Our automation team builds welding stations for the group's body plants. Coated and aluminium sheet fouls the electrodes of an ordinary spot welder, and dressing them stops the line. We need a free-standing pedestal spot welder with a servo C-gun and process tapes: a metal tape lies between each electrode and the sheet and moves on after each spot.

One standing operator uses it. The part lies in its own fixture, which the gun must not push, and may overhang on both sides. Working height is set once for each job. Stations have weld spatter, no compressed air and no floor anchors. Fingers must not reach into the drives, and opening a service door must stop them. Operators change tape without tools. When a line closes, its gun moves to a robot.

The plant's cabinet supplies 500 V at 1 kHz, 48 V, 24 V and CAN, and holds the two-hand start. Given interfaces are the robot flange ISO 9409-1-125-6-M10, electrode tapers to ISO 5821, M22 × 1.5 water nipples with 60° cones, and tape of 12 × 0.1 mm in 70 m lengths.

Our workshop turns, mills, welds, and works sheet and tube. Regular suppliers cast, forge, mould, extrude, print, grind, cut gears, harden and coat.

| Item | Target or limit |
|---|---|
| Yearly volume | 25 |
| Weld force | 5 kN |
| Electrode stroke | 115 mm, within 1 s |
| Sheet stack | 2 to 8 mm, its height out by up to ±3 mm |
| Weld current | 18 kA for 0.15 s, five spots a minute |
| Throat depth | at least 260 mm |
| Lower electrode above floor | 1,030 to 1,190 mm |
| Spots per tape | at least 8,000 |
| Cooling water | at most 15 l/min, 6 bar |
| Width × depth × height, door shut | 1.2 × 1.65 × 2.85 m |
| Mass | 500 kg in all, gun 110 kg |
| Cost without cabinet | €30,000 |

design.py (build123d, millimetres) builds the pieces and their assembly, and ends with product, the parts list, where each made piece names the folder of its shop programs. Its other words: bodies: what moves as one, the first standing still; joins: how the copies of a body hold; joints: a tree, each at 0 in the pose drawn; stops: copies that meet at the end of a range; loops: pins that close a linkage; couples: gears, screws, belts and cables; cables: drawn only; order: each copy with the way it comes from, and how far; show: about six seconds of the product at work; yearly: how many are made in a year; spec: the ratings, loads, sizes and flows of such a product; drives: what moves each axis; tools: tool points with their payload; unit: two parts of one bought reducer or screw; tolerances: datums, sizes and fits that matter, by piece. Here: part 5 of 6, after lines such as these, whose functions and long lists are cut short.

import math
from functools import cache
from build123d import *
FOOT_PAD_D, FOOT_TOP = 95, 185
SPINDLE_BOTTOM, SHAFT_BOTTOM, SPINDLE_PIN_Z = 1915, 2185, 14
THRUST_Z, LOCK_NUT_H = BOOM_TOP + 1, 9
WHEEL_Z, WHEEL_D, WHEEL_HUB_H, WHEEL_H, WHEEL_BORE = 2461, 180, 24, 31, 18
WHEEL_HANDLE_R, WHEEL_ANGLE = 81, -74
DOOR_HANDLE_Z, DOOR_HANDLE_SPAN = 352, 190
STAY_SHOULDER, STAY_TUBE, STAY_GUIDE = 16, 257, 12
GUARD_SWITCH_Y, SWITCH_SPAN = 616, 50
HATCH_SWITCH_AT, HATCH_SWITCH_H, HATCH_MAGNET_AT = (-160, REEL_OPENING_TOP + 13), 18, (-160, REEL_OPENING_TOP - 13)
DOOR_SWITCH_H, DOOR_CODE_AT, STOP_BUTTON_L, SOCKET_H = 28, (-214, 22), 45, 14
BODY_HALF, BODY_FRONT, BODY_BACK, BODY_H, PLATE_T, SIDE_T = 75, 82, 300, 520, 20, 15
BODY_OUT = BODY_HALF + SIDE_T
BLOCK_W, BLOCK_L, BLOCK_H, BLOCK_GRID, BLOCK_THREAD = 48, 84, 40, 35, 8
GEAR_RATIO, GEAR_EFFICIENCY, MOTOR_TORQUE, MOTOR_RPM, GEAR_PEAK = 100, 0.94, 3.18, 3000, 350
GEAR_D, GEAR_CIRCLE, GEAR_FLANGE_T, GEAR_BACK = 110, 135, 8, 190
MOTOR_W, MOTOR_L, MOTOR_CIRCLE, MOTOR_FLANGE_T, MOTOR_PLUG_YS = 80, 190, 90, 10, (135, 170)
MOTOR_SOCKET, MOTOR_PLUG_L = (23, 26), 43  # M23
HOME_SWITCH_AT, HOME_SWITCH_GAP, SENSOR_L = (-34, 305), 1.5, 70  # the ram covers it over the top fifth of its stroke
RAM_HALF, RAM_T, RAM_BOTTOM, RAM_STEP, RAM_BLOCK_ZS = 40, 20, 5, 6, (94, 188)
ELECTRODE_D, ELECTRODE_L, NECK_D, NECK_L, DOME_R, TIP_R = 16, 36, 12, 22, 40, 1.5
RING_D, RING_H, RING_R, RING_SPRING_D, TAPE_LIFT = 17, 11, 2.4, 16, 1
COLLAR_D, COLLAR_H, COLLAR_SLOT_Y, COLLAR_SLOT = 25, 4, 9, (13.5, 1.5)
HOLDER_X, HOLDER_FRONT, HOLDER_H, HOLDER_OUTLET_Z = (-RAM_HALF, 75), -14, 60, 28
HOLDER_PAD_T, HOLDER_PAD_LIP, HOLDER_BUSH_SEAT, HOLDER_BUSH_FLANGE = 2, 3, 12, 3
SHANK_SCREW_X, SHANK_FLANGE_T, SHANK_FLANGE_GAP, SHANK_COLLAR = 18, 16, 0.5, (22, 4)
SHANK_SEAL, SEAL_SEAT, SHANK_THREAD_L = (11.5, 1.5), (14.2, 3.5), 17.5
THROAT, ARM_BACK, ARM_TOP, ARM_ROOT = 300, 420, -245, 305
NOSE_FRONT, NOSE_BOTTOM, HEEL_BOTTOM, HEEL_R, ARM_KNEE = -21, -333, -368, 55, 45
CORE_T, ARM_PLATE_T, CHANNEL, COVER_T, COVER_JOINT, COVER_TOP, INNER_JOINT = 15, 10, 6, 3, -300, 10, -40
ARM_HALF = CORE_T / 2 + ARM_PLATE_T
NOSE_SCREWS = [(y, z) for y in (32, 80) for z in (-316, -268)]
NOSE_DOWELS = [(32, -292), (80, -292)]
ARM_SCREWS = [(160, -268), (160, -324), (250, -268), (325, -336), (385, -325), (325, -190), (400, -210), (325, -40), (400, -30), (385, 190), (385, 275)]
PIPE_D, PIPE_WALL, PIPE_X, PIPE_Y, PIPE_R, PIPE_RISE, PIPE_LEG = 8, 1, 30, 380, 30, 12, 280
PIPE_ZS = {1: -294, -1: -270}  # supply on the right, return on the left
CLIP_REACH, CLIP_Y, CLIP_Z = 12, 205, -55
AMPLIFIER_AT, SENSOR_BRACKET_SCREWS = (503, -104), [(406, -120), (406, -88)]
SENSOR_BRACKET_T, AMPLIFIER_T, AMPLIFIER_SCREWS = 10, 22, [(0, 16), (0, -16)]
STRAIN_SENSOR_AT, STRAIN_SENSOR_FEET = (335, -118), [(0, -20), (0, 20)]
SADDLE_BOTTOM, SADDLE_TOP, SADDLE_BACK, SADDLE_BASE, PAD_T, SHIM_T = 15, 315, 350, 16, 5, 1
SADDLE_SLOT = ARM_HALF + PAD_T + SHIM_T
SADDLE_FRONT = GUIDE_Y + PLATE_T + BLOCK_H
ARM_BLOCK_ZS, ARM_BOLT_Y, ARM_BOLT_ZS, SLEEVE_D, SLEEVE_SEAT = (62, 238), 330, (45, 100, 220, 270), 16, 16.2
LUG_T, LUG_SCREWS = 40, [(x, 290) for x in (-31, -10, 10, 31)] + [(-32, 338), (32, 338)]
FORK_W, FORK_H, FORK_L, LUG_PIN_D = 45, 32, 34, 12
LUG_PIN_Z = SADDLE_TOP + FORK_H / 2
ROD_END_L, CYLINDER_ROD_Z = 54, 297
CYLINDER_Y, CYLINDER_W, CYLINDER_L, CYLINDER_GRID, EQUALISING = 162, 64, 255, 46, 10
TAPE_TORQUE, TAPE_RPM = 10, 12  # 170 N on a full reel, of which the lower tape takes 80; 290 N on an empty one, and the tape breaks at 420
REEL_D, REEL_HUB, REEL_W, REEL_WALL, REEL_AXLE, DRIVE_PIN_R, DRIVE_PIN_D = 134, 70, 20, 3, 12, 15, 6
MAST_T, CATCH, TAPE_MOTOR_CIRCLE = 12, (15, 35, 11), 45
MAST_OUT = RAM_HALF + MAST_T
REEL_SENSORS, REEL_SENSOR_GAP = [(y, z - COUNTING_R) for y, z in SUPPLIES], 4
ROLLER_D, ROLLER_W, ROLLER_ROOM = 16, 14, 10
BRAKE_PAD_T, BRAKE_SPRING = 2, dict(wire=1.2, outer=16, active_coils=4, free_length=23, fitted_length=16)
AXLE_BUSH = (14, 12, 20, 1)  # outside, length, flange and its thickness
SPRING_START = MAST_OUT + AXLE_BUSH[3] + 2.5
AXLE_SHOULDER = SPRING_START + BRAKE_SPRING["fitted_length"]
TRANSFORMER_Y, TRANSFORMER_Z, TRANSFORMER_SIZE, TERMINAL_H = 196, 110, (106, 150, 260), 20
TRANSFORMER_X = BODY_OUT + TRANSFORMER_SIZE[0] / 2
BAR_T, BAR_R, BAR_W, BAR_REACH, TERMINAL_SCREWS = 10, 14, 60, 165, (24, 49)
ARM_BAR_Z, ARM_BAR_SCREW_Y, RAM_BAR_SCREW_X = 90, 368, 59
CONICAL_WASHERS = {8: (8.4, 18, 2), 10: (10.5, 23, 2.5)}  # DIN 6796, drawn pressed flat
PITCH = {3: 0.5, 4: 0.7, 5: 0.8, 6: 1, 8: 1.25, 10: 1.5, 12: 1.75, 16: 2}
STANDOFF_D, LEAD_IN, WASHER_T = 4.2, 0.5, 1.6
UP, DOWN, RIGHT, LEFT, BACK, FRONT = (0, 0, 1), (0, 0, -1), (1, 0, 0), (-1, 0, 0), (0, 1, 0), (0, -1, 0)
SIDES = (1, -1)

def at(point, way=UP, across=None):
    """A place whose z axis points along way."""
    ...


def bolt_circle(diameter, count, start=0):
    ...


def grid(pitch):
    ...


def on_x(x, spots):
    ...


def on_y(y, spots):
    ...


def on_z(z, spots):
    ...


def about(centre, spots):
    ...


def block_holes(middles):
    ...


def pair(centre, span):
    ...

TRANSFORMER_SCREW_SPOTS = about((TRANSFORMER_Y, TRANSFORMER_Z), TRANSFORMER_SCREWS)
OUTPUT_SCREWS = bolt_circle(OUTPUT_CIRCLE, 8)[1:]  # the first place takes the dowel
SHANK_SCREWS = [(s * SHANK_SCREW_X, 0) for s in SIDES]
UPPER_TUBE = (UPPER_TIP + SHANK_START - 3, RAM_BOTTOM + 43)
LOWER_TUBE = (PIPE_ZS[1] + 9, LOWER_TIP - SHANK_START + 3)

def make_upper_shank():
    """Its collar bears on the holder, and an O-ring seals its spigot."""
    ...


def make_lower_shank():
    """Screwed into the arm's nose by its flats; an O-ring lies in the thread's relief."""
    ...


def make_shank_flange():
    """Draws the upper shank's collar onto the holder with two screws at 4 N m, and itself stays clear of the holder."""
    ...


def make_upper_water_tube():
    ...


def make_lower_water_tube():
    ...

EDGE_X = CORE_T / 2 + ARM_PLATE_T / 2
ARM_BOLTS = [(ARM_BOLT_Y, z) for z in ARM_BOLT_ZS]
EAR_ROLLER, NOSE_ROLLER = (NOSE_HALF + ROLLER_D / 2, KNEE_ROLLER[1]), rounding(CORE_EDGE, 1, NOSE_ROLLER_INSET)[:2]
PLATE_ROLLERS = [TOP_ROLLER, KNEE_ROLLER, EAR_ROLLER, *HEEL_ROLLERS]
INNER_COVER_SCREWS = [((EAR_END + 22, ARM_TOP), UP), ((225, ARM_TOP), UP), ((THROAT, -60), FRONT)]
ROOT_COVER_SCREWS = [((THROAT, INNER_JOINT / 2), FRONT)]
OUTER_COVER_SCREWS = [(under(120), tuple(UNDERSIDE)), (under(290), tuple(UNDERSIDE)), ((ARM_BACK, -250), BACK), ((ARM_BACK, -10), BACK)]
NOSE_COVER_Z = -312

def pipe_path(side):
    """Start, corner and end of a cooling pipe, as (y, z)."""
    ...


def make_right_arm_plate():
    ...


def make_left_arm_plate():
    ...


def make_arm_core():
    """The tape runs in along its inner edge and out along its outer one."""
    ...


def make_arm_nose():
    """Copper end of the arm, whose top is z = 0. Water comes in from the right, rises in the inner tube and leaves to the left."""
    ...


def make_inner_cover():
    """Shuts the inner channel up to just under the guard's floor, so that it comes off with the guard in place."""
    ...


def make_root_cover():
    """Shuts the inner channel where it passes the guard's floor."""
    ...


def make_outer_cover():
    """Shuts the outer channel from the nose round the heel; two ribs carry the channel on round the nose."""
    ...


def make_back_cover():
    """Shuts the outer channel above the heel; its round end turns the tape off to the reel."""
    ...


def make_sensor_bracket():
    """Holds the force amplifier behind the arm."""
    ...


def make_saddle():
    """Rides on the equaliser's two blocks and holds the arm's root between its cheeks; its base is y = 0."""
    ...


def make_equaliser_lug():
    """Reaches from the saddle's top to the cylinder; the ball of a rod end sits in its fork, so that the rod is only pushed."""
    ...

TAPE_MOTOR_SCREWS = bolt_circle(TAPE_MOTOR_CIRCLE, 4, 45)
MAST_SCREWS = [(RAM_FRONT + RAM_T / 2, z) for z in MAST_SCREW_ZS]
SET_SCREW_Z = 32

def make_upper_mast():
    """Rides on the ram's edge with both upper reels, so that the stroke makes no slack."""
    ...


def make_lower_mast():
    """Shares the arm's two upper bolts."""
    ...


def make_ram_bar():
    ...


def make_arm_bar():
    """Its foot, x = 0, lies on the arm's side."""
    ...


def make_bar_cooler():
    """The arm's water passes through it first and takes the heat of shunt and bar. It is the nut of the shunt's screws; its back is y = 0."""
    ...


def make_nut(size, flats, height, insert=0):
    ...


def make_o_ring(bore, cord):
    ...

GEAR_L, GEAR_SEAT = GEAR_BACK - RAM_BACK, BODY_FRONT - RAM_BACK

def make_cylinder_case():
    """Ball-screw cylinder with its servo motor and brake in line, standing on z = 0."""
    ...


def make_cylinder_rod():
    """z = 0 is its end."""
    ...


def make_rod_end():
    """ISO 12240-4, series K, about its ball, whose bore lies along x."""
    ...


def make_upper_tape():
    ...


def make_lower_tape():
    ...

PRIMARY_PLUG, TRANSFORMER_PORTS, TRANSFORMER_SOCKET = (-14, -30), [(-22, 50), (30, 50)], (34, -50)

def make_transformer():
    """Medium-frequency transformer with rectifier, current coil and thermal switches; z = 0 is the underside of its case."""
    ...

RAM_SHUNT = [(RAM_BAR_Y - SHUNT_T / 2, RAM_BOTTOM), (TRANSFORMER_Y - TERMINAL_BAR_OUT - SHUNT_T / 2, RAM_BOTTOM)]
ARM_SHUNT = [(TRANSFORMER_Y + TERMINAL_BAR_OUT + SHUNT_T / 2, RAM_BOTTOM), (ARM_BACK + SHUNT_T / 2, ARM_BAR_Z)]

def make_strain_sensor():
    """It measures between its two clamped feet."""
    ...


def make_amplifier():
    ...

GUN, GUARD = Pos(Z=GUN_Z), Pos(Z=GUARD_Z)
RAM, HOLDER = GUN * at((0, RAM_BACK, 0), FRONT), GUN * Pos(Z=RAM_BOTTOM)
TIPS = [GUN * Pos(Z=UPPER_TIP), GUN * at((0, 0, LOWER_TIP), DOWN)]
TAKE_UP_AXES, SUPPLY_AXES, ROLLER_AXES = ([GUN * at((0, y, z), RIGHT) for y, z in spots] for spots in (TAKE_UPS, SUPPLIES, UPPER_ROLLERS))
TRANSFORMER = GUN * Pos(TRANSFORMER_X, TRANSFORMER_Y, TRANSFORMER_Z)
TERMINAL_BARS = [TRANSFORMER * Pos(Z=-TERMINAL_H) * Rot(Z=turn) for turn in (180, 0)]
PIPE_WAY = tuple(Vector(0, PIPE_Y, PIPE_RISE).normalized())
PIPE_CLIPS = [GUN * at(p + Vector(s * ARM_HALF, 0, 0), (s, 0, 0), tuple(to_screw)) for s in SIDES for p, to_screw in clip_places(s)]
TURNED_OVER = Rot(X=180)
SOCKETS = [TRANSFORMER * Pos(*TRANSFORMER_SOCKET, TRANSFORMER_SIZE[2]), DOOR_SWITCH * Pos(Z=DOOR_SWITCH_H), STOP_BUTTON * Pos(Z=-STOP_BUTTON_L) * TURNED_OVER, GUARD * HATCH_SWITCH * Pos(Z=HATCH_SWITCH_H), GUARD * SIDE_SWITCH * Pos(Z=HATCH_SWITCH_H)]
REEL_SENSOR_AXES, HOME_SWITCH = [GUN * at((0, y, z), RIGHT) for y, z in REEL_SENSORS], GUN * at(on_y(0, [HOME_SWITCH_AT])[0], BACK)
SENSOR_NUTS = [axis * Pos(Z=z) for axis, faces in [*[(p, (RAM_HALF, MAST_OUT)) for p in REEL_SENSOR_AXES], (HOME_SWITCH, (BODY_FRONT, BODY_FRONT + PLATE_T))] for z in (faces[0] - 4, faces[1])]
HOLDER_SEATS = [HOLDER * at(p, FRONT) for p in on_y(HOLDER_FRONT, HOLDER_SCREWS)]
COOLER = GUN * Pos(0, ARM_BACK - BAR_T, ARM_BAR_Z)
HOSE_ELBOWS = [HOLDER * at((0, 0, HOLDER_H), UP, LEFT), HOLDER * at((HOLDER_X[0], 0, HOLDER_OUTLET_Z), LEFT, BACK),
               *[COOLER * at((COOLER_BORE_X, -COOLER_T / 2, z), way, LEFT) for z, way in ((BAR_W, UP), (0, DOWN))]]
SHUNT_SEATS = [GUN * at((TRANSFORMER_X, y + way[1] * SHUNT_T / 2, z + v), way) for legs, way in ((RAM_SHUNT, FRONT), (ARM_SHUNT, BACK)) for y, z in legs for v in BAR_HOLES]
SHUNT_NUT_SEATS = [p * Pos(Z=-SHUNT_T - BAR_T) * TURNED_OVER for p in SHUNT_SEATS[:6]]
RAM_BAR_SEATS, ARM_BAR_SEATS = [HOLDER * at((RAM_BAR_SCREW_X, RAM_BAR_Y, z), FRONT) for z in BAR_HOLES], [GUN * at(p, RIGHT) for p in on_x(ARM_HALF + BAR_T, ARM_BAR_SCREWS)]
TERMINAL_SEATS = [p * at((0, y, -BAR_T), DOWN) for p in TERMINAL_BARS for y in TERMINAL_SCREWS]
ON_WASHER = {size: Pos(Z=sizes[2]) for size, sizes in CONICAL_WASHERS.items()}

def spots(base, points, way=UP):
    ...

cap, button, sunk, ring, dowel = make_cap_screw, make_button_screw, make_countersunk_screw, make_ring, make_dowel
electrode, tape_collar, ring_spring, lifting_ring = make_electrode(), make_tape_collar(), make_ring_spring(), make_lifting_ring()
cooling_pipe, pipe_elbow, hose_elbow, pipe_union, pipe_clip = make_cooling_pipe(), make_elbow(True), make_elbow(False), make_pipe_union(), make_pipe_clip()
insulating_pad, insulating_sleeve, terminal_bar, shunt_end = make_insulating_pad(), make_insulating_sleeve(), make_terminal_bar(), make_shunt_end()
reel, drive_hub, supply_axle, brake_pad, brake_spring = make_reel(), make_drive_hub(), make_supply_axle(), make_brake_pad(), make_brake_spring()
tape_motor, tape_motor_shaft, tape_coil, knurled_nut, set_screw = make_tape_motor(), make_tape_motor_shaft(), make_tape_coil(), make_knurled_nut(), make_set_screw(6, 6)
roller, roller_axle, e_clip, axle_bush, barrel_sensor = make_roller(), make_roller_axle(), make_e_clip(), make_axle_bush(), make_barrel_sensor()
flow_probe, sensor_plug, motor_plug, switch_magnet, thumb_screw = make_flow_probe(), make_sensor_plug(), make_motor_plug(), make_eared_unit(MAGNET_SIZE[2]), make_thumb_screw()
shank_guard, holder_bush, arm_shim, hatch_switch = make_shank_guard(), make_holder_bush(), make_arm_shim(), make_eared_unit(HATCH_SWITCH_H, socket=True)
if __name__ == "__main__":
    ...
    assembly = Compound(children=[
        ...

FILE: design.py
        *[p * Pos(Z=HOLDER_BUSH_FLANGE) * ring(8.4, 16, WASHER_T) for p in HOLDER_SEATS],  # Holder washer
        *[p * Pos(Z=HOLDER_BUSH_FLANGE + WASHER_T) * cap(8, 60) for p in HOLDER_SEATS],  # Holder screw
        *[p * hose_elbow for p in HOSE_ELBOWS],  # Hose elbow
        HOLDER * TURNED_OVER * make_upper_shank(),  # Upper shank-1
        *[p * make_o_ring(*SHANK_SEAL) for p in (HOLDER * Pos(Z=6), GUN * Pos(Z=ARM_TOP - 1.8))],  # Shank seal
        HOLDER * Pos(Z=-SHANK_FLANGE_GAP - SHANK_FLANGE_T) * make_shank_flange(),  # Shank flange-1
        *[p * cap(6, 25) for p in spots(HOLDER, on_z(-SHANK_FLANGE_GAP - SHANK_FLANGE_T, SHANK_SCREWS), DOWN)],  # Shank screw
        GUN * Pos(Z=UPPER_TUBE[0]) * make_upper_water_tube(),  # Upper water tube-1
        GUN * Pos(Z=LOWER_TUBE[0]) * make_lower_water_tube(),  # Lower water tube-1
        GUN * Pos(Z=ARM_TOP) * make_lower_shank(),  # Lower shank-1
        *[p * electrode for p in TIPS],  # Electrode
        *[p * Pos(Z=NECK_L - COLLAR_H) * tape_collar for p in TIPS],  # Tape collar
        *[p * Pos(Z=RING_H - TAPE_LIFT) * ring_spring for p in TIPS],  # Ring spring
        *[p * Pos(Z=-TAPE_LIFT) * lifting_ring for p in TIPS],  # Lifting ring

        GUN * make_arm_core(),  # Arm core-1
        GUN * Pos(X=CORE_T / 2) * make_right_arm_plate(),  # Right arm plate-1
        GUN * Pos(X=-CORE_T / 2) * make_left_arm_plate(),  # Left arm plate-1
        GUN * Pos(Z=ARM_TOP) * make_arm_nose(),  # Arm nose-1
        *[p * sunk(6, 35) for p in spots(GUN, on_x(ARM_HALF, NOSE_SCREWS + ARM_SCREWS), RIGHT)],  # Arm screw
        *[p * dowel(8, 32) for p in spots(GUN, on_x(-16, NOSE_DOWELS), RIGHT)],  # Nose dowel
        *[p * dowel(5, 32) for p in spots(GUN, on_x(-16, [*PLATE_ROLLERS, NOSE_ROLLER]), RIGHT)],  # Roller pin
        GUN * make_inner_cover(),  # Inner cover-1
        GUN * make_root_cover(),  # Root cover-1
        GUN * make_outer_cover(),  # Outer cover-1
        GUN * make_back_cover(),  # Back cover-1
        *[GUN * at(Vector(s * EDGE_X, *p) + Vector(way) * COVER_T, way) * button(3, 10) for p, way in INNER_COVER_SCREWS + OUTER_COVER_SCREWS + ROOT_COVER_SCREWS for s in SIDES],  # Cover screw
        *[GUN * at((s * EDGE_X, NOSE_FRONT - COVER_T, NOSE_COVER_Z), FRONT) * button(3, 16) for s in SIDES],  # Nose cover screw
        *[GUN * at((s * ARM_HALF, 0, PIPE_ZS[s]), (s, 0, 0), PIPE_WAY) * pipe_elbow for s in SIDES],  # Pipe elbow
        *[GUN * Pos(s * PIPE_X, 0, PIPE_ZS[s]) * cooling_pipe for s in SIDES],  # Cooling pipe
        *[GUN * Pos(s * PIPE_X, *pipe_path(s)[2]) * pipe_union for s in SIDES],  # Pipe union
        *[p * pipe_clip for p in PIPE_CLIPS],  # Pipe clip
        *[p * Pos(CLIP_REACH, 0, 3) * button(4, 10) for p in PIPE_CLIPS],  # Clip screw
        GUN * at((ARM_HALF, *AMPLIFIER_AT), RIGHT) * make_sensor_bracket(),  # Sensor bracket-1
        *[p * cap(4, 16) for p in spots(GUN, on_x(ARM_HALF + SENSOR_BRACKET_T, SENSOR_BRACKET_SCREWS), RIGHT)],  # Sensor bracket screw
        GUN * at((ARM_HALF + SENSOR_BRACKET_T, *AMPLIFIER_AT), RIGHT) * make_amplifier(),  # Force amplifier-1
        *[p * cap(5, 30) for p in spots(GUN, on_x(ARM_HALF + SENSOR_BRACKET_T + AMPLIFIER_T, about(AMPLIFIER_AT, AMPLIFIER_SCREWS)), RIGHT)],  # Amplifier screw
        GUN * at((-ARM_HALF, *STRAIN_SENSOR_AT), LEFT, FRONT) * make_strain_sensor(),  # Strain sensor-1
        *[p * cap(6, 20) for p in spots(GUN, on_x(-ARM_HALF - 12, about(STRAIN_SENSOR_AT, STRAIN_SENSOR_FEET)), LEFT)],  # Strain sensor screw
        GUN * Pos(Y=SADDLE_FRONT) * make_saddle(),  # Saddle-1
        *[p * cap(6, 16) for p in spots(GUN, on_y(SADDLE_FRONT + SADDLE_BASE - 6.5, block_holes(ARM_BLOCK_ZS)), BACK)],  # Saddle screw
        *[GUN * at((x, ARM_BOLT_Y, 0), RIGHT) * insulating_pad for x in (ARM_HALF, -ARM_HALF - PAD_T)],  # Insulating pad
        *[GUN * at((x, ARM_BOLT_Y, 0), RIGHT) * arm_shim for x in (SADDLE_SLOT - SHIM_T, -SADDLE_SLOT)],  # Arm shim
        *[p * insulating_sleeve for p in spots(GUN, on_x(0.5 - ARM_HALF - PAD_T, ARM_BOLTS), RIGHT)],  # Insulating sleeve
        *[p * cap(10, 80) for p in spots(GUN, on_x(RAM_HALF, ARM_BOLTS[:2]), RIGHT)],  # Arm bolt
        *[p * cap(10, 90) for p in spots(GUN, on_x(MAST_OUT, ARM_BOLTS[2:]), RIGHT)],  # Mast bolt
        GUN * Pos(0, CYLINDER_Y, PLATE_T) * make_cylinder_case(),  # Equaliser cylinder-1
        GUN * Pos(0, CYLINDER_Y, CYLINDER_ROD_Z) * make_cylinder_rod(),  # Equaliser rod-1
        *[p * cap(8, 35) for p in spots(GUN * Pos(Y=CYLINDER_Y), on_z(0, grid(CYLINDER_GRID)), DOWN)],  # Cylinder screw
        GUN * Pos(0, CYLINDER_Y, SADDLE_TOP) * make_equaliser_lug(),  # Equaliser lug-1
        *[p * cap(8, 60) for p in spots(GUN, on_z(SADDLE_TOP + LUG_T, LUG_SCREWS))],  # Lug screw
        GUN * Pos(0, CYLINDER_Y, LUG_PIN_Z) * make_rod_end(),  # Rod end-1
        GUN * Pos(0, CYLINDER_Y, CYLINDER_ROD_Z) * make_nut(12, 18, 6),  # Rod end nut-1
        GUN * at((-FORK_W / 2, CYLINDER_Y, LUG_PIN_Z), RIGHT) * dowel(LUG_PIN_D, FORK_W),  # Lug pin-1

        GUN * at((RAM_HALF, 0, 0), RIGHT) * make_upper_mast(),  # Upper mast-1
        GUN * at((RAM_HALF, 0, 0), RIGHT) * make_lower_mast(),  # Lower mast-1
        *[p * cap(6, 25) for p in spots(GUN, on_x(MAST_OUT, MAST_SCREWS), RIGHT)],  # Mast screw
        *[p * Pos(Z=MAST_OUT) * tape_motor for p in TAKE_UP_AXES],  # Tape motor
        *[p * Pos(Z=MAST_OUT) * tape_motor_shaft for p in TAKE_UP_AXES],  # Tape motor shaft
        *[p * cap(4, 20) for axis in TAKE_UP_AXES for p in spots(axis, on_z(RAM_HALF, TAPE_MOTOR_SCREWS), DOWN)],  # Tape motor screw
        *[p * Pos(Z=MAST_OUT - 2 - CATCH[2]) * ring(22, *CATCH[1:]) for p in TAKE_UP_AXES],  # Catch outer
        *[p * Pos(Z=MAST_OUT - 2 - CATCH[2]) * ring(CATCH[0], 22, CATCH[2]) for p in TAKE_UP_AXES],  # Catch inner
        *[p * drive_hub for p in TAKE_UP_AXES],  # Drive hub
        *[p * at((0, 9.2, SET_SCREW_Z), BACK) * set_screw for p in TAKE_UP_AXES],  # Set screw
        *[p * Pos(DRIVE_PIN_R, 0, 2) * dowel(DRIVE_PIN_D, 14) for p in TAKE_UP_AXES + SUPPLY_AXES],  # Drive pin
        *[p * reel for p in TAKE_UP_AXES + SUPPLY_AXES],  # Reel
        *[p * supply_axle for p in SUPPLY_AXES],  # Supply axle
        *[p * Pos(Z=MAST_OUT) * axle_bush for p in SUPPLY_AXES],  # Axle bush
        *[p * Pos(Z=RAM_HALF - BRAKE_PAD_T) * brake_pad for p in SUPPLY_AXES],  # Brake pad
        *[p * Pos(Z=MAST_OUT + AXLE_BUSH[3]) * ring(13, 24, 2.5) for p in SUPPLY_AXES],  # Brake washer
        *[p * Pos(Z=SPRING_START) * brake_spring for p in SUPPLY_AXES],  # Brake spring
        *[p * Pos(Z=AXLE_SHOULDER) * ring(8.4, 16, WASHER_T) for p in SUPPLY_AXES],  # Spring seat
        *[p * Pos(Z=AXLE_SHOULDER + WASHER_T) * make_nut(8, 13, 6.8, 2.4) for p in SUPPLY_AXES],  # Brake nut
        *[p * Pos(Z=-REEL_W / 2) * TURNED_OVER * knurled_nut for p in TAKE_UP_AXES + SUPPLY_AXES],  # Reel nut
        *[p * tape_coil for p in SUPPLY_AXES],  # Tape coil
        *[p * Pos(Z=REEL_W / 2 + REEL_SENSOR_GAP) * barrel_sensor for p in REEL_SENSOR_AXES],  # Reel sensor
        *[p * make_nut(8, 13, 4) for p in SENSOR_NUTS],  # Sensor nut
        *[p * roller for p in ROLLER_AXES + spots(GUN, on_x(0, [*PLATE_ROLLERS, NOSE_ROLLER]), RIGHT)],  # Roller
        *[p * roller_axle for p in ROLLER_AXES],  # Roller axle
        *[p * Pos(Z=-ROLLER_W / 2 - 0.87) * e_clip for p in ROLLER_AXES],  # Roller clip
        GUN * make_upper_tape(),  # Upper tape-1
        GUN * make_lower_tape(),  # Lower tape-1

        TRANSFORMER * make_transformer(),  # Transformer-1
        *[p * Pos(Z=SOCKET_H) * sensor_plug for p in SOCKETS],  # Sensor plug
        *[p * cap(10, 25) for p in spots(GUN, on_x(BODY_OUT + 10, TRANSFORMER_SCREW_SPOTS), RIGHT)],  # Transformer screw
        *[p * terminal_bar for p in TERMINAL_BARS],  # Terminal bar
        *[p * ring(*CONICAL_WASHERS[10]) for p in TERMINAL_SEATS],  # Terminal washer
        *[p * ON_WASHER[10] * cap(10, 30) for p in TERMINAL_SEATS],  # Terminal screw
        HOLDER * at((0, HOLDER_FRONT, 0), FRONT) * make_ram_bar(),  # Ram bar-1
        *[p * ON_WASHER[8] * cap(8, 30) for p in RAM_BAR_SEATS],  # Ram bar screw
        GUN * Pos(ARM_HALF, ARM_BACK, ARM_BAR_Z) * make_arm_bar(),  # Arm bar-1
        *[p * ON_WASHER[8] * cap(8, 35) for p in ARM_BAR_SEATS],  # Arm bar screw
        COOLER * make_bar_cooler(),  # Bar cooler-1
        *[GUN * Pos(TRANSFORMER_X, y, z) * shunt_end for y, z in RAM_SHUNT + ARM_SHUNT],  # Shunt end
        *[p * ON_WASHER[8] * cap(8, 45) for p in SHUNT_SEATS],  # Shunt screw
        *[p * ON_WASHER[8] * make_nut(8, 13, 6.8) for p in SHUNT_NUT_SEATS],  # Shunt nut
        *[p * ring(*CONICAL_WASHERS[8]) for p in SHUNT_SEATS + RAM_BAR_SEATS + ARM_BAR_SEATS + SHUNT_NUT_SEATS],  # Bar washer
    ])


# ================================================================ product
STEEL, DARK, RED, ZINC, ALU, PALE = "mild steel S235", "#3d4240 paint", "#e0231a paint", "zinc steel", "aluminium 6061-T6", "#cfd0cc paint"
LAMINATE = ("phenolic laminate", "#7a5a32 plastic")
MADE = {
    (STEEL, DARK): ["Base plate", "Column", "Column flange", "Base gusset", "Boom floor", "Boom top", "Right boom side", "Left boom side", "Boom gusset", "Lifting eye", "Beam flange", "Beam",
                    "End plate", "Crossbar", "Crossbar rib", "Front gusset", "Rod plate", "Tie bar", "Carrier", "Hanger head", "Hanger tube", "Hanger foot"],
    (STEEL, ZINC): ["Shell bracket", "Stay pad", "Cable bridge"],
    (STEEL, RED): ["Hinge backing", "Door rib"],
    ("structural steel S355", ZINC): ["Equaliser lug"],
    ("steel DC01", RED): ["Right guard side", "Left guard side", "Fascia", "Guard floor", "Floor cover", "Rear panel", "Hatch", "Reel hatch", "Roof", "Door"],
    ("free-cutting steel 11SMnPb30", ZINC): ["Rod cap", "End washer", "Bearing housing"],
    ("stainless steel 303", "stainless steel"): ["Drive hub", "Supply axle", "Roller axle"],
    ("stainless steel 303", "#4a4643 steel"): ["Lifting ring", "Tape collar"],
    ("stainless steel 304", "stainless steel"): ["Arm shim"],
    ("hardened shaft steel", "#6c6f70 steel"): ["Guide rod"],
    ("steel C45", "blackened steel"): ["Spindle shaft", "Crank", "Connecting rod", "Ram"],
    ("alloy steel 42CrMo4", "steel"): ["Rod pin"],
    ("spring steel", "steel"): ["Brake spring"],
    (ALU, "aluminium"): ["Right hanging rail", "Left hanging rail", "Front plate", "Guide plate", "Floor plate", "Top plate", "Right side plate", "Left side plate", "Saddle",
                         "Arm core", "Right arm plate", "Left arm plate", "Sensor bracket"],
    (ALU, "#33363a anodised aluminium"): ["Upper mast", "Lower mast"],
    ("aluminium 5052-H32", PALE): ["Terminal tray", "Terminal lid", "Control tray", "Control lid"],
    ("copper", "copper"): ["Holder", "Upper shank", "Lower shank", "Upper water tube", "Lower water tube", "Arm nose", "Cooling pipe"],
    ("copper CuCr1Zr", "copper"): ["Electrode"],
    ("copper", "tin"): ["Terminal bar", "Ram bar", "Arm bar"],
    ("brass C360", "brass"): ["Manifold", "Shank flange", "Bar cooler"],
    ("phosphor bronze", "bronze"): ["Spindle bush"],
    LAMINATE: ["Insulating plate", "Insulating bush", "Insulating pad", "Insulating sleeve", "Holder pad", "Holder bush", "Shank guard"],
    ("PC", "clear"): ["Front pane", "Side pane"],
    ("PA12", "#8d8c86 plastic"): ["Inner cover", "Root cover", "Outer cover", "Back cover"],
    ("PA12", "black plastic"): ["Reel"],
    ("acetal (POM)", "white plastic"): ["Roller"],
    ("rubber FKM", "#35302e rubber"): ["Ring spring"],
    ("rubber EPDM", "black rubber"): ["Cable seal"],
    ("felt", "grey felt"): ["Brake pad"],
    ("FR4", "green"): ["Gun board"],
}
# The screws of gun, gas spring and handwheel go in with threadlocker, and the water fittings with thread sealant. The lead screw is greased.
STANDARD = {
    "ISO4762 M3x6": ["Board screw"], "ISO4762 M4x16": ["Sensor bracket screw"], "ISO4762 M4x20": ["Tape motor screw"], "ISO4762 M4x45": ["Guard switch screw"],
    "ISO4762 M5x12": ["Bracket screw"], "ISO4762 M5x20": ["Gearbox screw"], "ISO4762 M5x30": ["Amplifier screw"],
    "ISO4762 M6x10": ["Tray screw", "Earth screw"], "ISO4762 M6x12": ["Handle screw"], "ISO4762 M6x16": ["Bridge screw", "End screw", "Saddle screw"],
    "ISO4762 M6x20": ["Housing screw", "Motor screw", "Ram screw", "Strain sensor screw"], "ISO4762 M6x25": ["Shank screw", "Lead nut screw", "Rail screw", "Crank screw", "Mast screw"],
    "ISO4762 M6x35": ["Monitor screw"], "ISO4762 M6x45": ["Plug screw"], "ISO4762 M6x65": ["Socket screw"], "ISO4762 M6x80": ["Manifold screw"],
    "ISO4762 M8x25": ["Body screw"], "ISO4762 M8x30": ["Ram bar screw"], "ISO4762 M8x35": ["Cylinder screw", "Arm bar screw"], "ISO4762 M8x45": ["Shunt screw"], "ISO4762 M8x60": ["Lug screw", "Holder screw"],
    "ISO4762 M10x25": ["Transformer screw"], "ISO4762 M10x30": ["Rod plate screw", "Hanger screw", "Terminal screw"], "ISO4762 M10x45": ["Gun screw"], "ISO4762 M10x80": ["Arm bolt"], "ISO4762 M10x90": ["Mast bolt"],
    "ISO4762 M12x30": ["Rod screw"], "ISO4762 M12x40": ["Cap screw"], "ISO4017 M12x30": ["Flange bolt"], "ISO4026 M6x6": ["Set screw"],
    "ISO7380 M3x10": ["Cover screw"], "ISO7380 M3x16": ["Nose cover screw"], "ISO7380 M4x8": ["Lid screw", "Floor screw"], "ISO7380 M4x10": ["Door switch screw", "Door magnet screw", "Clip screw", "Terminal lid screw"],
    "ISO7380 M4x12": ["Pane screw"], "ISO7380 M4x25": ["Shank guard screw"],
    "ISO7380 M5x8": ["Lock screw", "Rear screw", "Hatch screw"], "ISO7380 M5x10": ["Shell screw", "Roof screw", "Stay pad screw"], "ISO10642 M5x16": ["Strap screw"], "ISO10642 M6x35": ["Hanging rail screw", "Arm screw"],
    "ISO10511 M4": ["Unit nut", "Pane nut", "Leaf nut", "Switch nut", "Terminal lid nut"], "ISO7040 M6": ["Earth nut"], "ISO7040 M8": ["Brake nut"], "DIN466 M8": ["Reel nut"],
    "ISO4032 M5": ["Stay nut"], "ISO4032 M8": ["Shunt nut"], "ISO4032 M16": ["Foot nut"], "ISO4035 M8x1": ["Sensor nut"], "ISO4035 M12": ["Rod end nut"],
    "CLINCH M4": ["Lid nut", "Floor nut"], "CLINCH M5": ["Rear nut", "Bracket nut", "Hatch nut"],
    "STUD M4x12": ["Unit stud", "Switch stud"], "STUD M4x15": ["Hinge stud"], "STUD M6x12": ["Earth stud"], "STANDOFF M3x8": ["Standoff"], "GLAND M12": ["Small gland"],
    "ISO7089 M4": ["Pane washer"], "ISO7089 M6": ["Housing washer"], "ISO7089 M8": ["Spring seat", "Holder washer"], "ISO7089 M10": ["Gun washer"], "ISO7089 M12": ["Flange washer", "Brake washer"], "ISO7089 M16": ["Foot washer"],
    "DIN6799 4": ["Roller clip"], "ORING 11.5x1.5": ["Shank seal"],
    "ISO2338 6x14": ["Drive pin", "Datum pin"], "ISO2338 5x32": ["Roller pin"], "ISO2338 6x20": ["Body dowel"], "ISO2338 8x24": ["Flange dowel"],
    "ISO2338 8x28": ["Rod plate dowel", "Hanger dowel"], "ISO2338 8x32": ["Nose dowel"], "ISO2338 12x45": ["Lug pin"],
    "BEARING 6004": ["Spindle bearing outer", "Spindle bearing inner"],
}


def thread(male, size, start, end, pitch=None):
    return {"male": male, "d": size, "pitch": pitch or PITCH[size], "from": list(start), "to": list(end)}


def taps(points, way, size, depth):
    return [thread(False, size, p, Vector(p) - Vector(way) * depth) for p in points]


def axial(male, size, z0, z1, pitch=None):
    return [thread(male, size, (0, 0, z0), (0, 0, z1), pitch)]


def sensor_socket(point, way=UP):
    """The M12 x 1 thread of a socket that stands there."""
    return [thread(True, 12, *[Vector(point) + Vector(way) * z for z in (SOCKET_H, 2)], 1)]


def unit(name, material, finish, grams, threads=(), **more):
    return {"bought": name, "material": material, "finish": finish, "grams": grams, **({"threads": list(threads)} if threads else {}), **more}


FOOT, LEAD_SET = "levelling foot M16 x 150, pad 95", "trapezoidal lead screw Tr28x5, rolled, with bronze flange nut"
THRUST, FREEWHEEL, HINGE = "thrust ball bearing 51104 20x35x10", "freewheel ball bearing CSK15 15x35x11", "strap hinge 30 x 88 with a cranked leaf"
STAY, DOUBLE_ROW = "damped gas spring 6/15, 130 N, 200 mm stroke, with eyes", "double-row angular contact ball bearing 3205-2RS 25x52x20.6"
SAFETY_SWITCH = "coded magnetic safety switch 24 V, two contacts"
REDUCER = f"planetary gearbox size {GEAR_D}, {GEAR_RATIO}:1, flange output, {GEAR_PEAK} Nm"
SERVO = "servo motor 48 V 1 kW 3.18 Nm 3000 rpm with resolver and holding brake"
CYLINDER = "electric actuator 48 V 200 W, 6 kN (12 kN at rest), 20 mm stroke, with encoder and brake"
GEARMOTOR = f"geared DC motor 24 V 20 W, {TAPE_TORQUE} Nm, {TAPE_RPM} rpm, with encoder"
BLACK, BRASS = "black plastic", ("brass", "brass")

BOUGHT = {
    "Foot pad": unit(FOOT, "PA6-GF30", BLACK, 150),
    "Foot stud": unit(FOOT, "steel", ZINC, 280, axial(True, 16, 38, FOOT_TOP)),
    "Valve": unit("mini ball valve M10x1, push-in for 10 mm hose", *BRASS, 150, axial(True, 10, 0, -8, 1)),
    "Water nipple": unit("adapter nipple M14x1.5 to M22x1.5, 60 deg cone", *BRASS, 65, axial(True, 14, 0, -10, 1.5)),
    "Flow probe": unit("thermal flow probe M10x1", "stainless steel", "#33363a steel", 45, axial(True, 10, 0, -8, 1)),
    "Flow monitor": unit("flow monitor 24 V 3 W, three channels, with relay contact", "ABS", "#b9b8b0 plastic", 260),
    "Control plug": unit("keyed heavy-duty connector, 4 x 40 A and 12 x 10 A", "aluminium", "#b9b8b0 paint", 280),
    "Power socket": unit("keyed primary connector 690 V 3 x 150 A", "PA6-GF30", BLACK, 900),
    "Safety relay": unit("safety relay 24 V, two channels", "PA6", "#d9c21c plastic", 220),
    "Terminal block": unit("terminal block, 16 poles 41 A", "PA6", "grey plastic", 180),
    "Servo drive": unit("servo drive 48 V 30 A, 60 A peak, CAN, safe torque off, brake output", "aluminium", "#2c2f33 paint", 320),
    "Small gland nut": unit("gland lock nut M12x1.5", *BRASS, 3, axial(False, 12, 0, 4, 1.5)),
    "Large gland": unit("cable gland M20x1.5 for 7 to 13 mm", "PA6", "grey plastic", 12, axial(True, 20, 0, -8, 1.5)),
    "Large gland nut": unit("gland lock nut M20x1.5", *BRASS, 6, axial(False, 20, 0, 4, 1.5)),
    "Power gland": unit("cable gland M25x1.5 for 11 to 17 mm", "PA6", "grey plastic", 20, axial(True, 25, 0, -8, 1.5)),
    "Power gland nut": unit("gland lock nut M25x1.5", *BRASS, 10, axial(False, 25, 0, 4, 1.5)),
    "Earth lug": unit("ring lug M6 for 16 mm2", "copper", "tin", 6),
    "Primary gland": unit("cable gland M40x1.5 for 19 to 28 mm", "PA6", BLACK, 55, axial(True, 40, 0, -8, 1.5)),
    "Primary gland nut": unit("gland lock nut M40x1.5", *BRASS, 25, axial(False, 40, 0, 5, 1.5)),
    "Grommet": unit("open grommet for a 45 mm hole in a 6 mm wall", "rubber EPDM", "black rubber", 8),
    "Sensor plug": unit("keyed sensor plug M12x1, 4 poles, 24 V", "PA6", BLACK, 15, axial(False, 12, 0, -8, 1)),
    "Motor plug": unit("keyed motor plug M23x1", "zinc", "nickel", 90, axial(False, MOTOR_SOCKET[0], 0, -12, 1)),
    "Thumb screw": unit("knurled thumb screw DIN 464 M5x10", "steel", ZINC, 14, axial(True, 5, 0, -10)),
    "Guide bush": unit("graphite-plugged flanged bronze bush 35x45x74", "bronze", "bronze", 400),
    "Thrust bearing seat": unit(THRUST, "steel", "steel", 26),
    "Thrust bearing washer": unit(THRUST, "steel", "steel", 12),
    "Lock nut": unit("shaft nut with locking insert KMK 4, M20x1", "steel", "steel", 30, axial(False, 20, 0, LOCK_NUT_H, 1)),
    "Lead screw": unit(LEAD_SET, "steel", "#6b5a3c steel", 1100),
    "Lead nut": unit(LEAD_SET, "bronze", "bronze", 420),
    "Spindle pin": unit("slotted spring pin ISO 8752 6x26", "spring steel", "blackened steel", 4),
    "Key": unit("parallel key DIN 6885 A 6x6x18", "steel", "steel", 5),
    "Handwheel": unit("two-spoke handwheel 180, bore 18 with keyway", "aluminium", "aluminium", 620, taps([(WHEEL_HANDLE_R, 0, WHEEL_H)], UP, 8, 13)),
    "Wheel handle": unit("revolving handle 22 x 78, M8", "PA6", BLACK, 70, axial(True, 8, 0, -11)),
    "Door handle": unit("bow handle 190, M6", "PA6-GF30", BLACK, 110, taps(on_z(0, pair((0, 0), DOOR_HANDLE_SPAN)), DOWN, 6, 14)),
    "Hinge strap": unit(HINGE, "zinc", "black paint", 120),
    "Hinge leaf": unit(HINGE, "zinc", "black paint", 35),
    "Stay rod": unit(STAY, "steel", "chrome", 65),
    "Stay tube": unit(STAY, "steel", "black paint", 115),
    "Stay screw": unit("shoulder screw ISO 7379 6x16, M5", "steel", "blackened steel", 8, axial(True, 5, -STAY_SHOULDER, -STAY_SHOULDER - 9.5)),
    "Door magnet": unit("magnetic catch 35 N", "PA6", BLACK, 45, taps(on_z(0, pair((0, 0), SWITCH_SPAN)), DOWN, 4, 12)),
    "Door switch": unit(SAFETY_SWITCH + ", 66 x 28, M12 socket", "PA6-GF30", BLACK, 80, taps(on_z(0, pair((0, 0), SWITCH_SPAN)), DOWN, 4, 12) + sensor_socket((0, 0, DOOR_SWITCH_H))),
    "Guard switch": unit(SAFETY_SWITCH + ", 70 x 22, with lead", "PA6-GF30", "#33363a plastic", 100),
    "Hatch switch": unit(SAFETY_SWITCH + ", 26 x 22, M12 socket", "PA6-GF30", BLACK, 30, sensor_socket((0, 0, HATCH_SWITCH_H))),
    "Switch magnet": unit("coded actuator for a magnetic safety switch, 5 mm gap", "PA6-GF30", BLACK, 20),
    "Stop button": unit("emergency stop button 22 mm, two contacts, M12 socket", "PA6", "#c0281e plastic", 60, axial(True, 22, 0, -14, 1.5) + sensor_socket((0, 0, -STOP_BUTTON_L), DOWN)),
    "Stop button nut": unit("panel nut M22x1.5", "PA6", BLACK, 3, axial(False, 22, 0, 6, 1.5)),
    "Ram rail": unit("profile rail HGR25 x 310", "steel", "steel", 1000),
    "Arm rail": unit("profile rail HGR25 x 290", "steel", "steel", 930),
    "Rail block": unit("linear guide block HGH25CA with wipers", "steel", "steel", 510, taps(on_z(BLOCK_H, grid(BLOCK_GRID)), UP, 6, BLOCK_THREAD)),
    "Gearbox case": unit(REDUCER, "steel", "#2d4f8a paint", 4300, taps(on_z(GEAR_L, bolt_circle(MOTOR_CIRCLE, 4, 45)), UP, 6, 14)),
    "Gearbox output": unit(REDUCER, "steel", "steel", 2100, taps(on_z(0, OUTPUT_SCREWS), DOWN, 6, 14)),
    "Crank dowel": unit("diamond locating pin 6 x 20, shank p6, hardened and ground", "steel", "steel", 4),
    "Gearbox input": unit(REDUCER, "steel", "steel", 300),
    "Servo motor": unit(SERVO, "aluminium", "black paint", 3100, [thread(True, MOTOR_SOCKET[0], *[(0, -MOTOR_W / 2 - MOTOR_SOCKET[1] + v, z) for v in (0, 14)], 1) for z in MOTOR_PLUG_YS]),
    "Servo rotor": unit(SERVO, "steel", "steel", 1100),
    "Rod bearing outer": unit(DOUBLE_ROW, "steel", "steel", 125),
    "Rod bearing inner": unit(DOUBLE_ROW, "steel", "steel", 55),
    "Circlip": unit("circlip DIN 472 52x2", "spring steel", "blackened steel", 8, flexible=True),
    "Home switch": unit("inductive proximity switch M8x1, 24 V, 2 mm", "brass", "nickel", 20, axial(True, 8, 0, SENSOR_L, 1)),
    "Reel sensor": unit("reflex light sensor M8x1, 24 V, open collector", "brass", "nickel", 20, axial(True, 8, 0, SENSOR_L, 1)),
    "Axle bush": unit("flanged plain bush ISO 3547 12x14x12, PTFE-lined", "steel", "steel", 5),
    "Rod end": unit("rod end ISO 12240-4 K, M12 male, 19 kN at rest", "steel", ZINC, 85, axial(True, 12, -ROD_END_L, -21)),
    "Bar washer": unit("conical spring washer DIN 6796 8", "spring steel", "blackened steel", 3),
    "Terminal washer": unit("conical spring washer DIN 6796 10", "spring steel", "blackened steel", 6),
    "Hose elbow": unit("swivel elbow M10x1, push-in for 10 mm hose", *BRASS, 30, axial(True, 10, 0, -7, 1)),
    "Pipe elbow": unit("compression elbow M10x1 for 8 mm pipe", *BRASS, 28, axial(True, 10, 0, -7, 1)),
    "Pipe union": unit("compression union for 8 mm pipe, push-in for 10 mm hose", *BRASS, 18),
    "Pipe clip": unit("pipe clip 8 mm", "aluminium", "aluminium", 4),
    "Force amplifier": unit("strain amplifier 24 V 1 W, 0 to 10 V", "aluminium", "black paint", 150),
    "Strain sensor": unit("surface strain sensor", "stainless steel", "stainless steel", 50),
    "Equaliser cylinder": unit(CYLINDER, "aluminium", "#33363a paint", 3600, taps(on_z(0, grid(CYLINDER_GRID)), DOWN, 8, 18)),
    "Equaliser rod": unit(CYLINDER, "steel", "chrome", 370, axial(False, 12, 0, -24)),
    "Tape motor": unit(GEARMOTOR, "steel", "#33363a paint", 820, taps(on_z(0, TAPE_MOTOR_SCREWS), DOWN, 4, 10)),
    "Tape motor shaft": unit(GEARMOTOR, "steel", "steel", 30),
    "Catch outer": unit(FREEWHEEL, "steel", "steel", 42),
    "Catch inner": unit(FREEWHEEL, "steel", "steel", 18),
    "Tape coil": unit("process tape 12 x 0.1, 70 m, wound on its reel", "steel", "steel", 660),
    "Upper tape": unit("process tape 12 x 0.1, upper run", "steel", "steel", 13, flexible=True),
    "Lower tape": unit("process tape 12 x 0.1, lower run", "steel", "steel", 21, flexible=True),
    "Transformer": unit("welding transformer 500 V 1 kHz, 44:1, 55 kVA, with rectifier, earthing resistor, current coil and thermal switches", "copper", "#27356e paint", 16500,
                        taps([(0, s * y, -TERMINAL_H) for s in SIDES for y in TERMINAL_SCREWS], DOWN, 10, 24) + sensor_socket((*TRANSFORMER_SOCKET, TRANSFORMER_SIZE[2]))),
    "Shunt end": unit("pressed sleeve 52 x 18 of a flexible shunt of copper braid, 600 mm2", "copper", "tin", 550),
}
PIECES = {name: {"folder": name.lower().replace(" ", "_"), "material": material, "finish": finish} for (material, finish), names in MADE.items() for name in names}
PIECES |= {name: {"bought": part} for part, names in STANDARD.items() for name in names} | BOUGHT
for name in ("Pane screw", "Lock screw", "Shell screw", "Arm screw", "Cover screw", "Nose cover screw", "Clip screw", "Cap screw", "Terminal lid screw"):
    PIECES[name]["finish"] = ZINC
for name in ("Hinge stud", "Earth stud", "Switch stud"):  # their flush heads are coated with the sheet; threads and the lugs' seats are masked
    PIECES[name]["finish"] = RED
PIECES["Spindle shaft"]["threads"] = axial(True, 20, THRUST_Z + 9 - SHAFT_BOTTOM, WHEEL_Z - SHAFT_BOTTOM, 1)


def copies(name, last=1, first=1):
    return [f"{name}-{k}" for k in range(first, last + 1)]


def one(*names, k=1):
    return [f"{name}-{k}" for name in names]


def put(names, way=None, travel=None, **more):
    return {"put": names, **({"from": list(way), "travel": travel} if way else {}), **more}


def group(name, *steps):
    return {"group": name, "steps": list(steps)}


def joined(how, names, other):
    return [[name, other, how] for name in names]


def tape_drive(k):
    """What stands still on mast k."""
    return one("Tape motor", "Catch outer", "Axle bush", "Brake pad", "Reel sensor", k=k) + copies("Tape motor screw", 4 * k, 4 * k - 3) + copies("Sensor nut", 2 * k, 2 * k - 1)


def take_up(k):
    return one("Tape motor shaft", "Catch inner", "Drive hub", "Set screw", "Drive pin", "Reel", "Reel nut", k=k)


def supply(k):
    return one("Supply axle", "Brake washer", "Brake spring", "Spring seat", "Brake nut", "Tape coil", k=k) + one("Drive pin", "Reel", "Reel nut", k=k + 2)


def tip(k):
    return one("Electrode", "Tape collar", "Ring spring", "Lifting ring", k=k)


def sensor_steps(k, sensor, way):
    """Sensor k goes into its hole from behind, which is way, and is set between two nuts."""
    return [put([sensor], way, 50), put(one("Sensor nut", k=2 * k), way, 45), put(one("Sensor nut", k=2 * k - 1), tuple(-v for v in way), 45)]


def mast_steps(k, mast):
    """Pin and catch are pressed on the loose hub. The catch then goes into the mast, which lies on a ring anvil round the motor; a split sleeve behind the hub's drum bears on the outer ring and spares the balls."""
    return [put(one(mast)), put(one("Axle bush", k=k), RIGHT, 20), *sensor_steps(k, f"Reel sensor-{k}", RIGHT),
            put(one("Tape motor", "Tape motor shaft", k=k), RIGHT, 40), put(copies("Tape motor screw", 4 * k, 4 * k - 3), LEFT, 30),
            group(f"drive hub {k}", put(one("Drive hub", k=k)), put(one("Drive pin", k=k), LEFT, 50), put(one("Catch outer", "Catch inner", k=k), RIGHT, 30)),
            put([f"@drive hub {k}"], LEFT, 40), put(one("Set screw", k=k), UP, 20), put(one("Brake pad", k=k), LEFT, 20),
            group(f"supply axle {k}", put(one("Supply axle", k=k)), put(one("Drive pin", k=k + 2), LEFT, 50)), put([f"@supply axle {k}"], LEFT, 60),
            *[put(one(name, k=k), RIGHT, 40) for name in ("Brake washer", "Brake spring", "Spring seat", "Brake nut")]]


def reel_steps(k):
    """The tape is wound on its reel away from the machine."""
    return [group(f"full reel {k}", put(one("Reel", k=k + 2)), put(one("Tape coil", k=k), in_place="wound")), put([f"@full reel {k}"], LEFT, 50), put(one("Reel", k=k), LEFT, 50),
            put([f"Reel nut-{k}", f"Reel nut-{k + 2}"], LEFT, 30)]


def tip_group(k, way):
    return group(f"electrode {k}", put(one("Electrode", k=k)), *[put(one(name, k=k), way, 30) for name in ("Tape collar", "Ring spring", "Lifting ring")])


def earth_steps(k, inward):
    """Stud k is pressed in from the outside; lug and nut go on from the inside."""
    return [put(one("Earth stud", k=k), tuple(-v for v in inward), 20), put(one("Earth lug", k=k + 4), inward, 20), put(one("Earth nut", k=k), inward, 20)]


def ear_steps(k, unit_copy, way):
    """The k-th pair of studs is pressed in from the far side; the magnet or switch and its nuts go on from way."""
    twos = (2 * k, 2 * k - 1)
    return [put(copies("Switch stud", *twos), tuple(-v for v in way), 20), put([unit_copy], way, 20), put(copies("Switch nut", *twos), way, 20)]


def gland_steps(way, *rows):
    """rows: name, last and first copy of the glands that go in from way."""
    return [put([c for row in rows for c in copies(*row)], way, 20), put([c for name, *numbers in rows for c in copies(name + " nut", *numbers)], tuple(-v for v in way), 12)]


def box_steps(k, tray, way, units):
    """Studs, lid nuts and units of box k, whose open side looks along way."""
    back, fours = tuple(-v for v in way), (4 * k, 4 * k - 3)
    return [put(one(tray)), put(copies("Unit stud", *fours), back, 20), put(copies("Lid nut", *fours), back, 10), put(units, way, 100), put(copies("Unit nut", *fours), way, 100)]


BODIES = {
    "stand": one("Column"),
    "spindle": one("Spindle bearing inner", "Thrust bearing washer", "Lock nut", "Spindle shaft", "Lead screw", "Spindle pin", "Key", "Handwheel", "Wheel handle", "End washer", "End screw"),
    "gun": [
        *one("Carrier", "Lead nut", "Hanger head", "Hanger tube", "Hanger foot", "Insulating plate"), *copies("Lead nut screw", 6), *copies("Guide rod", 4), *copies("Rod screw", 4), *copies("Tie bar", 2),
        *copies("Rod cap", 4), *copies("Cap screw", 4), *copies("Hanger screw", 6), *copies("Hanger dowel", 2), *copies("Insulating bush", 6), *copies("Gun washer", 6), *copies("Gun screw", 6),
        *one("Right hanging rail", "Left hanging rail", "Right guard side", "Left guard side", "Fascia", "Guard floor", "Rear panel", "Roof", "Cable seal", "Side pane", "Door switch", "Guard switch", "Stop button", "Stop button nut"),
        *copies("Hanging rail screw", 6), *copies("Shell bracket", 2), *copies("Bracket screw", 4), *copies("Bracket nut", 4), *copies("Lock screw", 4), *copies("Shell screw", 6), *copies("Rear nut", 8), *copies("Rear screw", 8),
        *copies("Roof screw", 3), *copies("Pane screw", 26, 13), *copies("Pane washer", 26, 13), *copies("Pane nut", 26, 13), *copies("Hinge strap", 2), *copies("Strap screw", 4), *copies("Hinge backing", 2),
        *copies("Door switch screw", 2), *copies("Guard switch screw", 2), *copies("Earth lug", 6, 3), *copies("Earth screw", 4, 3), *copies("Earth stud", 2), *copies("Earth nut", 2),
        *one("Floor cover", "Stay pad", "Stay screw", "Door magnet", "Primary gland", "Primary gland nut"), *copies("Floor nut", 8), *copies("Floor screw", 4), *copies("Stay pad screw", 3),
        *copies("Door magnet screw", 2), *one("Hatch", "Reel hatch"), *copies("Hatch switch", 2), *copies("Hatch nut", 8), *copies("Hatch screw", 4), *copies("Thumb screw", 4), *copies("Shank guard", 2), *copies("Shank guard screw", 4),
        *copies("Switch magnet", 4, 2), *copies("Switch stud", 12, 3), *copies("Switch nut", 12, 3), *copies("Sensor plug", 5), *copies("Motor plug", 2),
        *one("Home switch", "Cable bridge"), *copies("Sensor nut", 6, 5), *copies("Bridge screw", 2), *copies("Datum pin", 4),
        *one("Front plate", "Guide plate", "Floor plate", "Top plate", "Right side plate", "Left side plate", "Ram rail", "Arm rail", "Gearbox case", "Servo motor", "Equaliser cylinder", "Transformer"),
        *copies("Body screw", 26), *copies("Body dowel", 8), *copies("Rail screw", 10), *copies("Gearbox screw", 8), *copies("Motor screw", 4), *copies("Cylinder screw", 4),
        *copies("Transformer screw", 4), *copies("Terminal bar", 2), *copies("Terminal screw", 4), *copies("Terminal washer", 4),
        *copies("Shunt end", 3, 2), *copies("Shunt screw", 6, 3), *copies("Shunt nut", 6, 3), *copies("Bar washer", 6, 3), *copies("Bar washer", 18, 15),
        *one("Control tray", "Control lid", "Gun board"), *copies("Servo drive", 2), *copies("Standoff", 4), *copies("Board screw", 4),
        *[c for name in ("Unit stud", "Unit nut", "Tray screw", "Lid nut", "Lid screw") for c in copies(name, 8, 5)],
        *copies("Small gland", 12), *copies("Small gland nut", 12), *copies("Large gland", 4), *copies("Large gland nut", 4), *copies("Power gland", 2), *copies("Power gland nut", 2)],
    "door": [*one("Door", "Front pane", "Door handle"), *copies("Pane screw", 12), *copies("Pane washer", 12), *copies("Pane nut", 12), *copies("Handle screw", 2), *copies("Hinge leaf", 2), *copies("Hinge stud", 4), *copies("Leaf nut", 4),
             *copies("Door rib", 2), "Stay screw-2", "Stay nut-1", "Earth stud-3", "Earth lug-7", "Earth nut-3", "Switch magnet-1", *copies("Switch stud", 2), *copies("Switch nut", 2)],
    "stay rod": one("Stay rod"),
    "stay tube": one("Stay tube"),
    "rotor": one("Servo rotor", "Gearbox input"),
    "crank": [*one("Gearbox output", "Crank", "Crank dowel", "Rod pin", "Rod bearing inner"), *copies("Crank screw", 7), *one("End washer", "End screw", k=2)],
    "connecting rod": [*one("Connecting rod"), *copies("Rod bearing outer", 2), *copies("Circlip", 2)],
    "ram": [*one("Ram", "Holder", "Upper shank", "Shank seal", "Shank flange", "Upper water tube", "Upper mast", "Upper tape", "Ram bar"), *one("Rod pin", "Rod bearing inner", k=2), *one("End washer", "End screw", k=3),
            *copies("Rail block", 2), *copies("Ram screw", 8), *copies("Holder screw", 4), *copies("Hose elbow", 2), *copies("Shank screw", 2), *copies("Mast screw", 3), *copies("Ram bar screw", 2),
            "Holder pad-1", *copies("Holder bush", 4), *copies("Holder washer", 4), *copies("Datum pin", 6, 5), *[f"Bar washer-{k}" for k in (1, 2, 9, 10, 13, 14)],
            "Shunt end-1", *copies("Shunt screw", 2), *copies("Shunt nut", 2), *copies("Roller", 3), *copies("Roller axle", 3), *copies("Roller clip", 3), *tip(1), *tape_drive(1)],
    "arm": [*one("Arm core", "Right arm plate", "Left arm plate", "Arm nose", "Inner cover", "Outer cover", "Back cover", "Root cover", "Lower shank", "Lower water tube", "Sensor bracket", "Force amplifier", "Strain sensor",
                 "Saddle", "Equaliser rod", "Equaliser lug", "Rod end", "Rod end nut", "Lug pin", "Lower mast", "Lower tape", "Arm bar", "Bar cooler"), "Shank seal-2",
            *copies("Roller", 9, 4), *copies("Roller pin", 6), *copies("Strain sensor screw", 2), *copies("Arm shim", 2), *copies("Datum pin", 8, 7), *copies("Hose elbow", 4, 3), *[f"Bar washer-{k}" for k in (7, 8, 11, 12)],
            *copies("Arm screw", 15), *copies("Nose dowel", 2), *copies("Cover screw", 16), *copies("Nose cover screw", 2), *copies("Pipe elbow", 2), *copies("Cooling pipe", 2), *copies("Pipe union", 2),
            *copies("Pipe clip", 4), *copies("Clip screw", 4), *copies("Sensor bracket screw", 2), *copies("Amplifier screw", 2), *copies("Rail block", 4, 3), *copies("Saddle screw", 8),
            *copies("Insulating pad", 2), *copies("Insulating sleeve", 4), *copies("Arm bolt", 2), *copies("Mast bolt", 2), *copies("Lug screw", 6), *copies("Arm bar screw", 2), "Shunt end-4", *copies("Shunt screw", 8, 7),
            *tip(2), *tape_drive(2)],
    "upper take-up reel": take_up(1),
    "lower take-up reel": take_up(2),
    "upper supply reel": supply(1),
    "lower supply reel": supply(2),
}

JOINS = [
    # MAG fillet welds of stand and hanger
    *joined("weld", one("Column", "Column flange") + copies("Base gusset", 2), "Base plate-1"), *joined("weld", copies("Base gusset", 2), "Column flange-1"),
    *joined("weld", copies("Base gusset", 2) + copies("Boom gusset", 2) + one("Boom floor"), "Column-1"), *joined("weld", one("Right boom side", "Left boom side", "Boom top") + copies("Boom gusset", 2), "Boom floor-1"),
    *joined("weld", one("Right boom side", "Left boom side") + copies("Lifting eye", 2), "Boom top-1"), *joined("weld", one("Beam flange", "End plate"), "Beam-1"),
    *joined("weld", one("End plate", "Crossbar rib") + copies("Front gusset", 2), "Crossbar-1"), *joined("weld", copies("Front gusset", 2), "End plate-1"),
    *joined("weld", one("Hanger head", "Hanger foot"), "Hanger tube-1"),
    # the guard's shell: TIG at its corners, spot welds along its floor
    *joined("weld", one("Right guard side", "Left guard side"), "Fascia-1"), *joined("weld", one("Right guard side", "Left guard side"), "Guard floor-1"),
    *joined("weld", copies("Hinge backing", 2), "Fascia-1"), ["Hinge backing-1", "Right guard side-1", "weld"], ["Hinge backing-2", "Left guard side-1", "weld"], *joined("weld", copies("Door rib", 2), "Door-1"),
    *joined("press", copies("Flange dowel", 2), "Column flange-1"), *joined("press", copies("Guide bush", 4) + copies("Rod plate dowel", 2) + one("Spindle bush"), "Rod plate-1"),
    *joined("press", copies("Hanger dowel", 2), "Hanger head-1"), *joined("press", one("Spindle pin"), "Spindle shaft-1"), *joined("press", one("Spindle bearing outer"), "Bearing housing-1"),
    *joined("press", copies("Rear nut", 4), "Right guard side-1"), *joined("press", copies("Rear nut", 8, 5) + copies("Hatch nut", 8, 5) + copies("Switch stud", 10, 9) + ["Earth stud-1"], "Left guard side-1"),
    *joined("press", copies("Hinge stud", 4) + copies("Switch stud", 2) + ["Earth stud-3"], "Door-1"), ["Earth stud-2", "Fascia-1", "press"], *joined("press", copies("Floor nut", 8), "Guard floor-1"),
    *joined("press", copies("Hatch nut", 4) + copies("Switch stud", 6, 3), "Rear panel-1"), *joined("press", copies("Switch stud", 8, 7), "Reel hatch-1"), *joined("press", copies("Switch stud", 12, 11), "Hatch-1"),
    *joined("press", copies("Bracket nut", 2), "Shell bracket-1"), *joined("press", copies("Bracket nut", 4, 3), "Shell bracket-2"),
    *joined("press", copies("Unit stud", 4) + copies("Lid nut", 4), "Terminal tray-1"), *joined("press", copies("Unit stud", 8, 5) + copies("Lid nut", 8, 5) + copies("Standoff", 4), "Control tray-1"),
    *joined("press", copies("Body dowel", 4), "Right side plate-1"), *joined("press", copies("Body dowel", 8, 5), "Left side plate-1"),
    *joined("press", one("Crank dowel", "Rod pin"), "Crank-1"), *joined("press", ["Rod pin-2"], "Ram-1"), *joined("press", copies("Rod bearing outer", 2), "Connecting rod-1"),
    *[join for k, piece in enumerate(one("Front plate", "Guide plate", "Ram", "Saddle")) for join in joined("press", copies("Datum pin", 2 * k + 2, 2 * k + 1), piece)],
    *joined("press", copies("Nose dowel", 2) + copies("Roller pin", 5), "Left arm plate-1"), ["Roller pin-6", "Arm nose-1", "press"], *joined("press", one("Equaliser lug", "Rod end"), "Lug pin-1"),
    *joined("press", copies("Roller axle", 3) + one("Axle bush", "Catch outer"), "Upper mast-1"), *joined("press", one("Axle bush", "Catch outer", k=2), "Lower mast-1"),
    ["Brake pad-1", "Upper mast-1", "glue"], ["Brake pad-2", "Lower mast-1", "glue"], ["Drive pin-3", "Supply axle-1", "press"], ["Drive pin-4", "Supply axle-2", "press"],
    ["Upper water tube-1", "Holder-1", "solder"], ["Lower water tube-1", "Arm nose-1", "solder"],
    ["Electrode-1", "Upper shank-1", "press"], ["Electrode-2", "Lower shank-1", "press"],  # self-holding tapers, which the weld force seats and a twist frees
    *[[f"{a}-{k}", f"{b}-{k}", how] for k in (1, 2) for a, b, how in (
        ("Tape collar", "Electrode", "press"), ("Ring spring", "Tape collar", "glue"), ("Lifting ring", "Ring spring", "glue"), ("Drive pin", "Drive hub", "press"), ("Catch inner", "Drive hub", "press"),
        ("Cooling pipe", "Pipe elbow", "crimp"), ("Pipe union", "Cooling pipe", "crimp"))],  # crimp: a cutting ring under a nut
    ["Tape coil-1", "Reel-3", "linked"], ["Tape coil-2", "Reel-4", "linked"], ["Cable seal-1", "Roof-1", "glue"], *joined("snap", copies("Grommet", 2), "Column-1"),
]
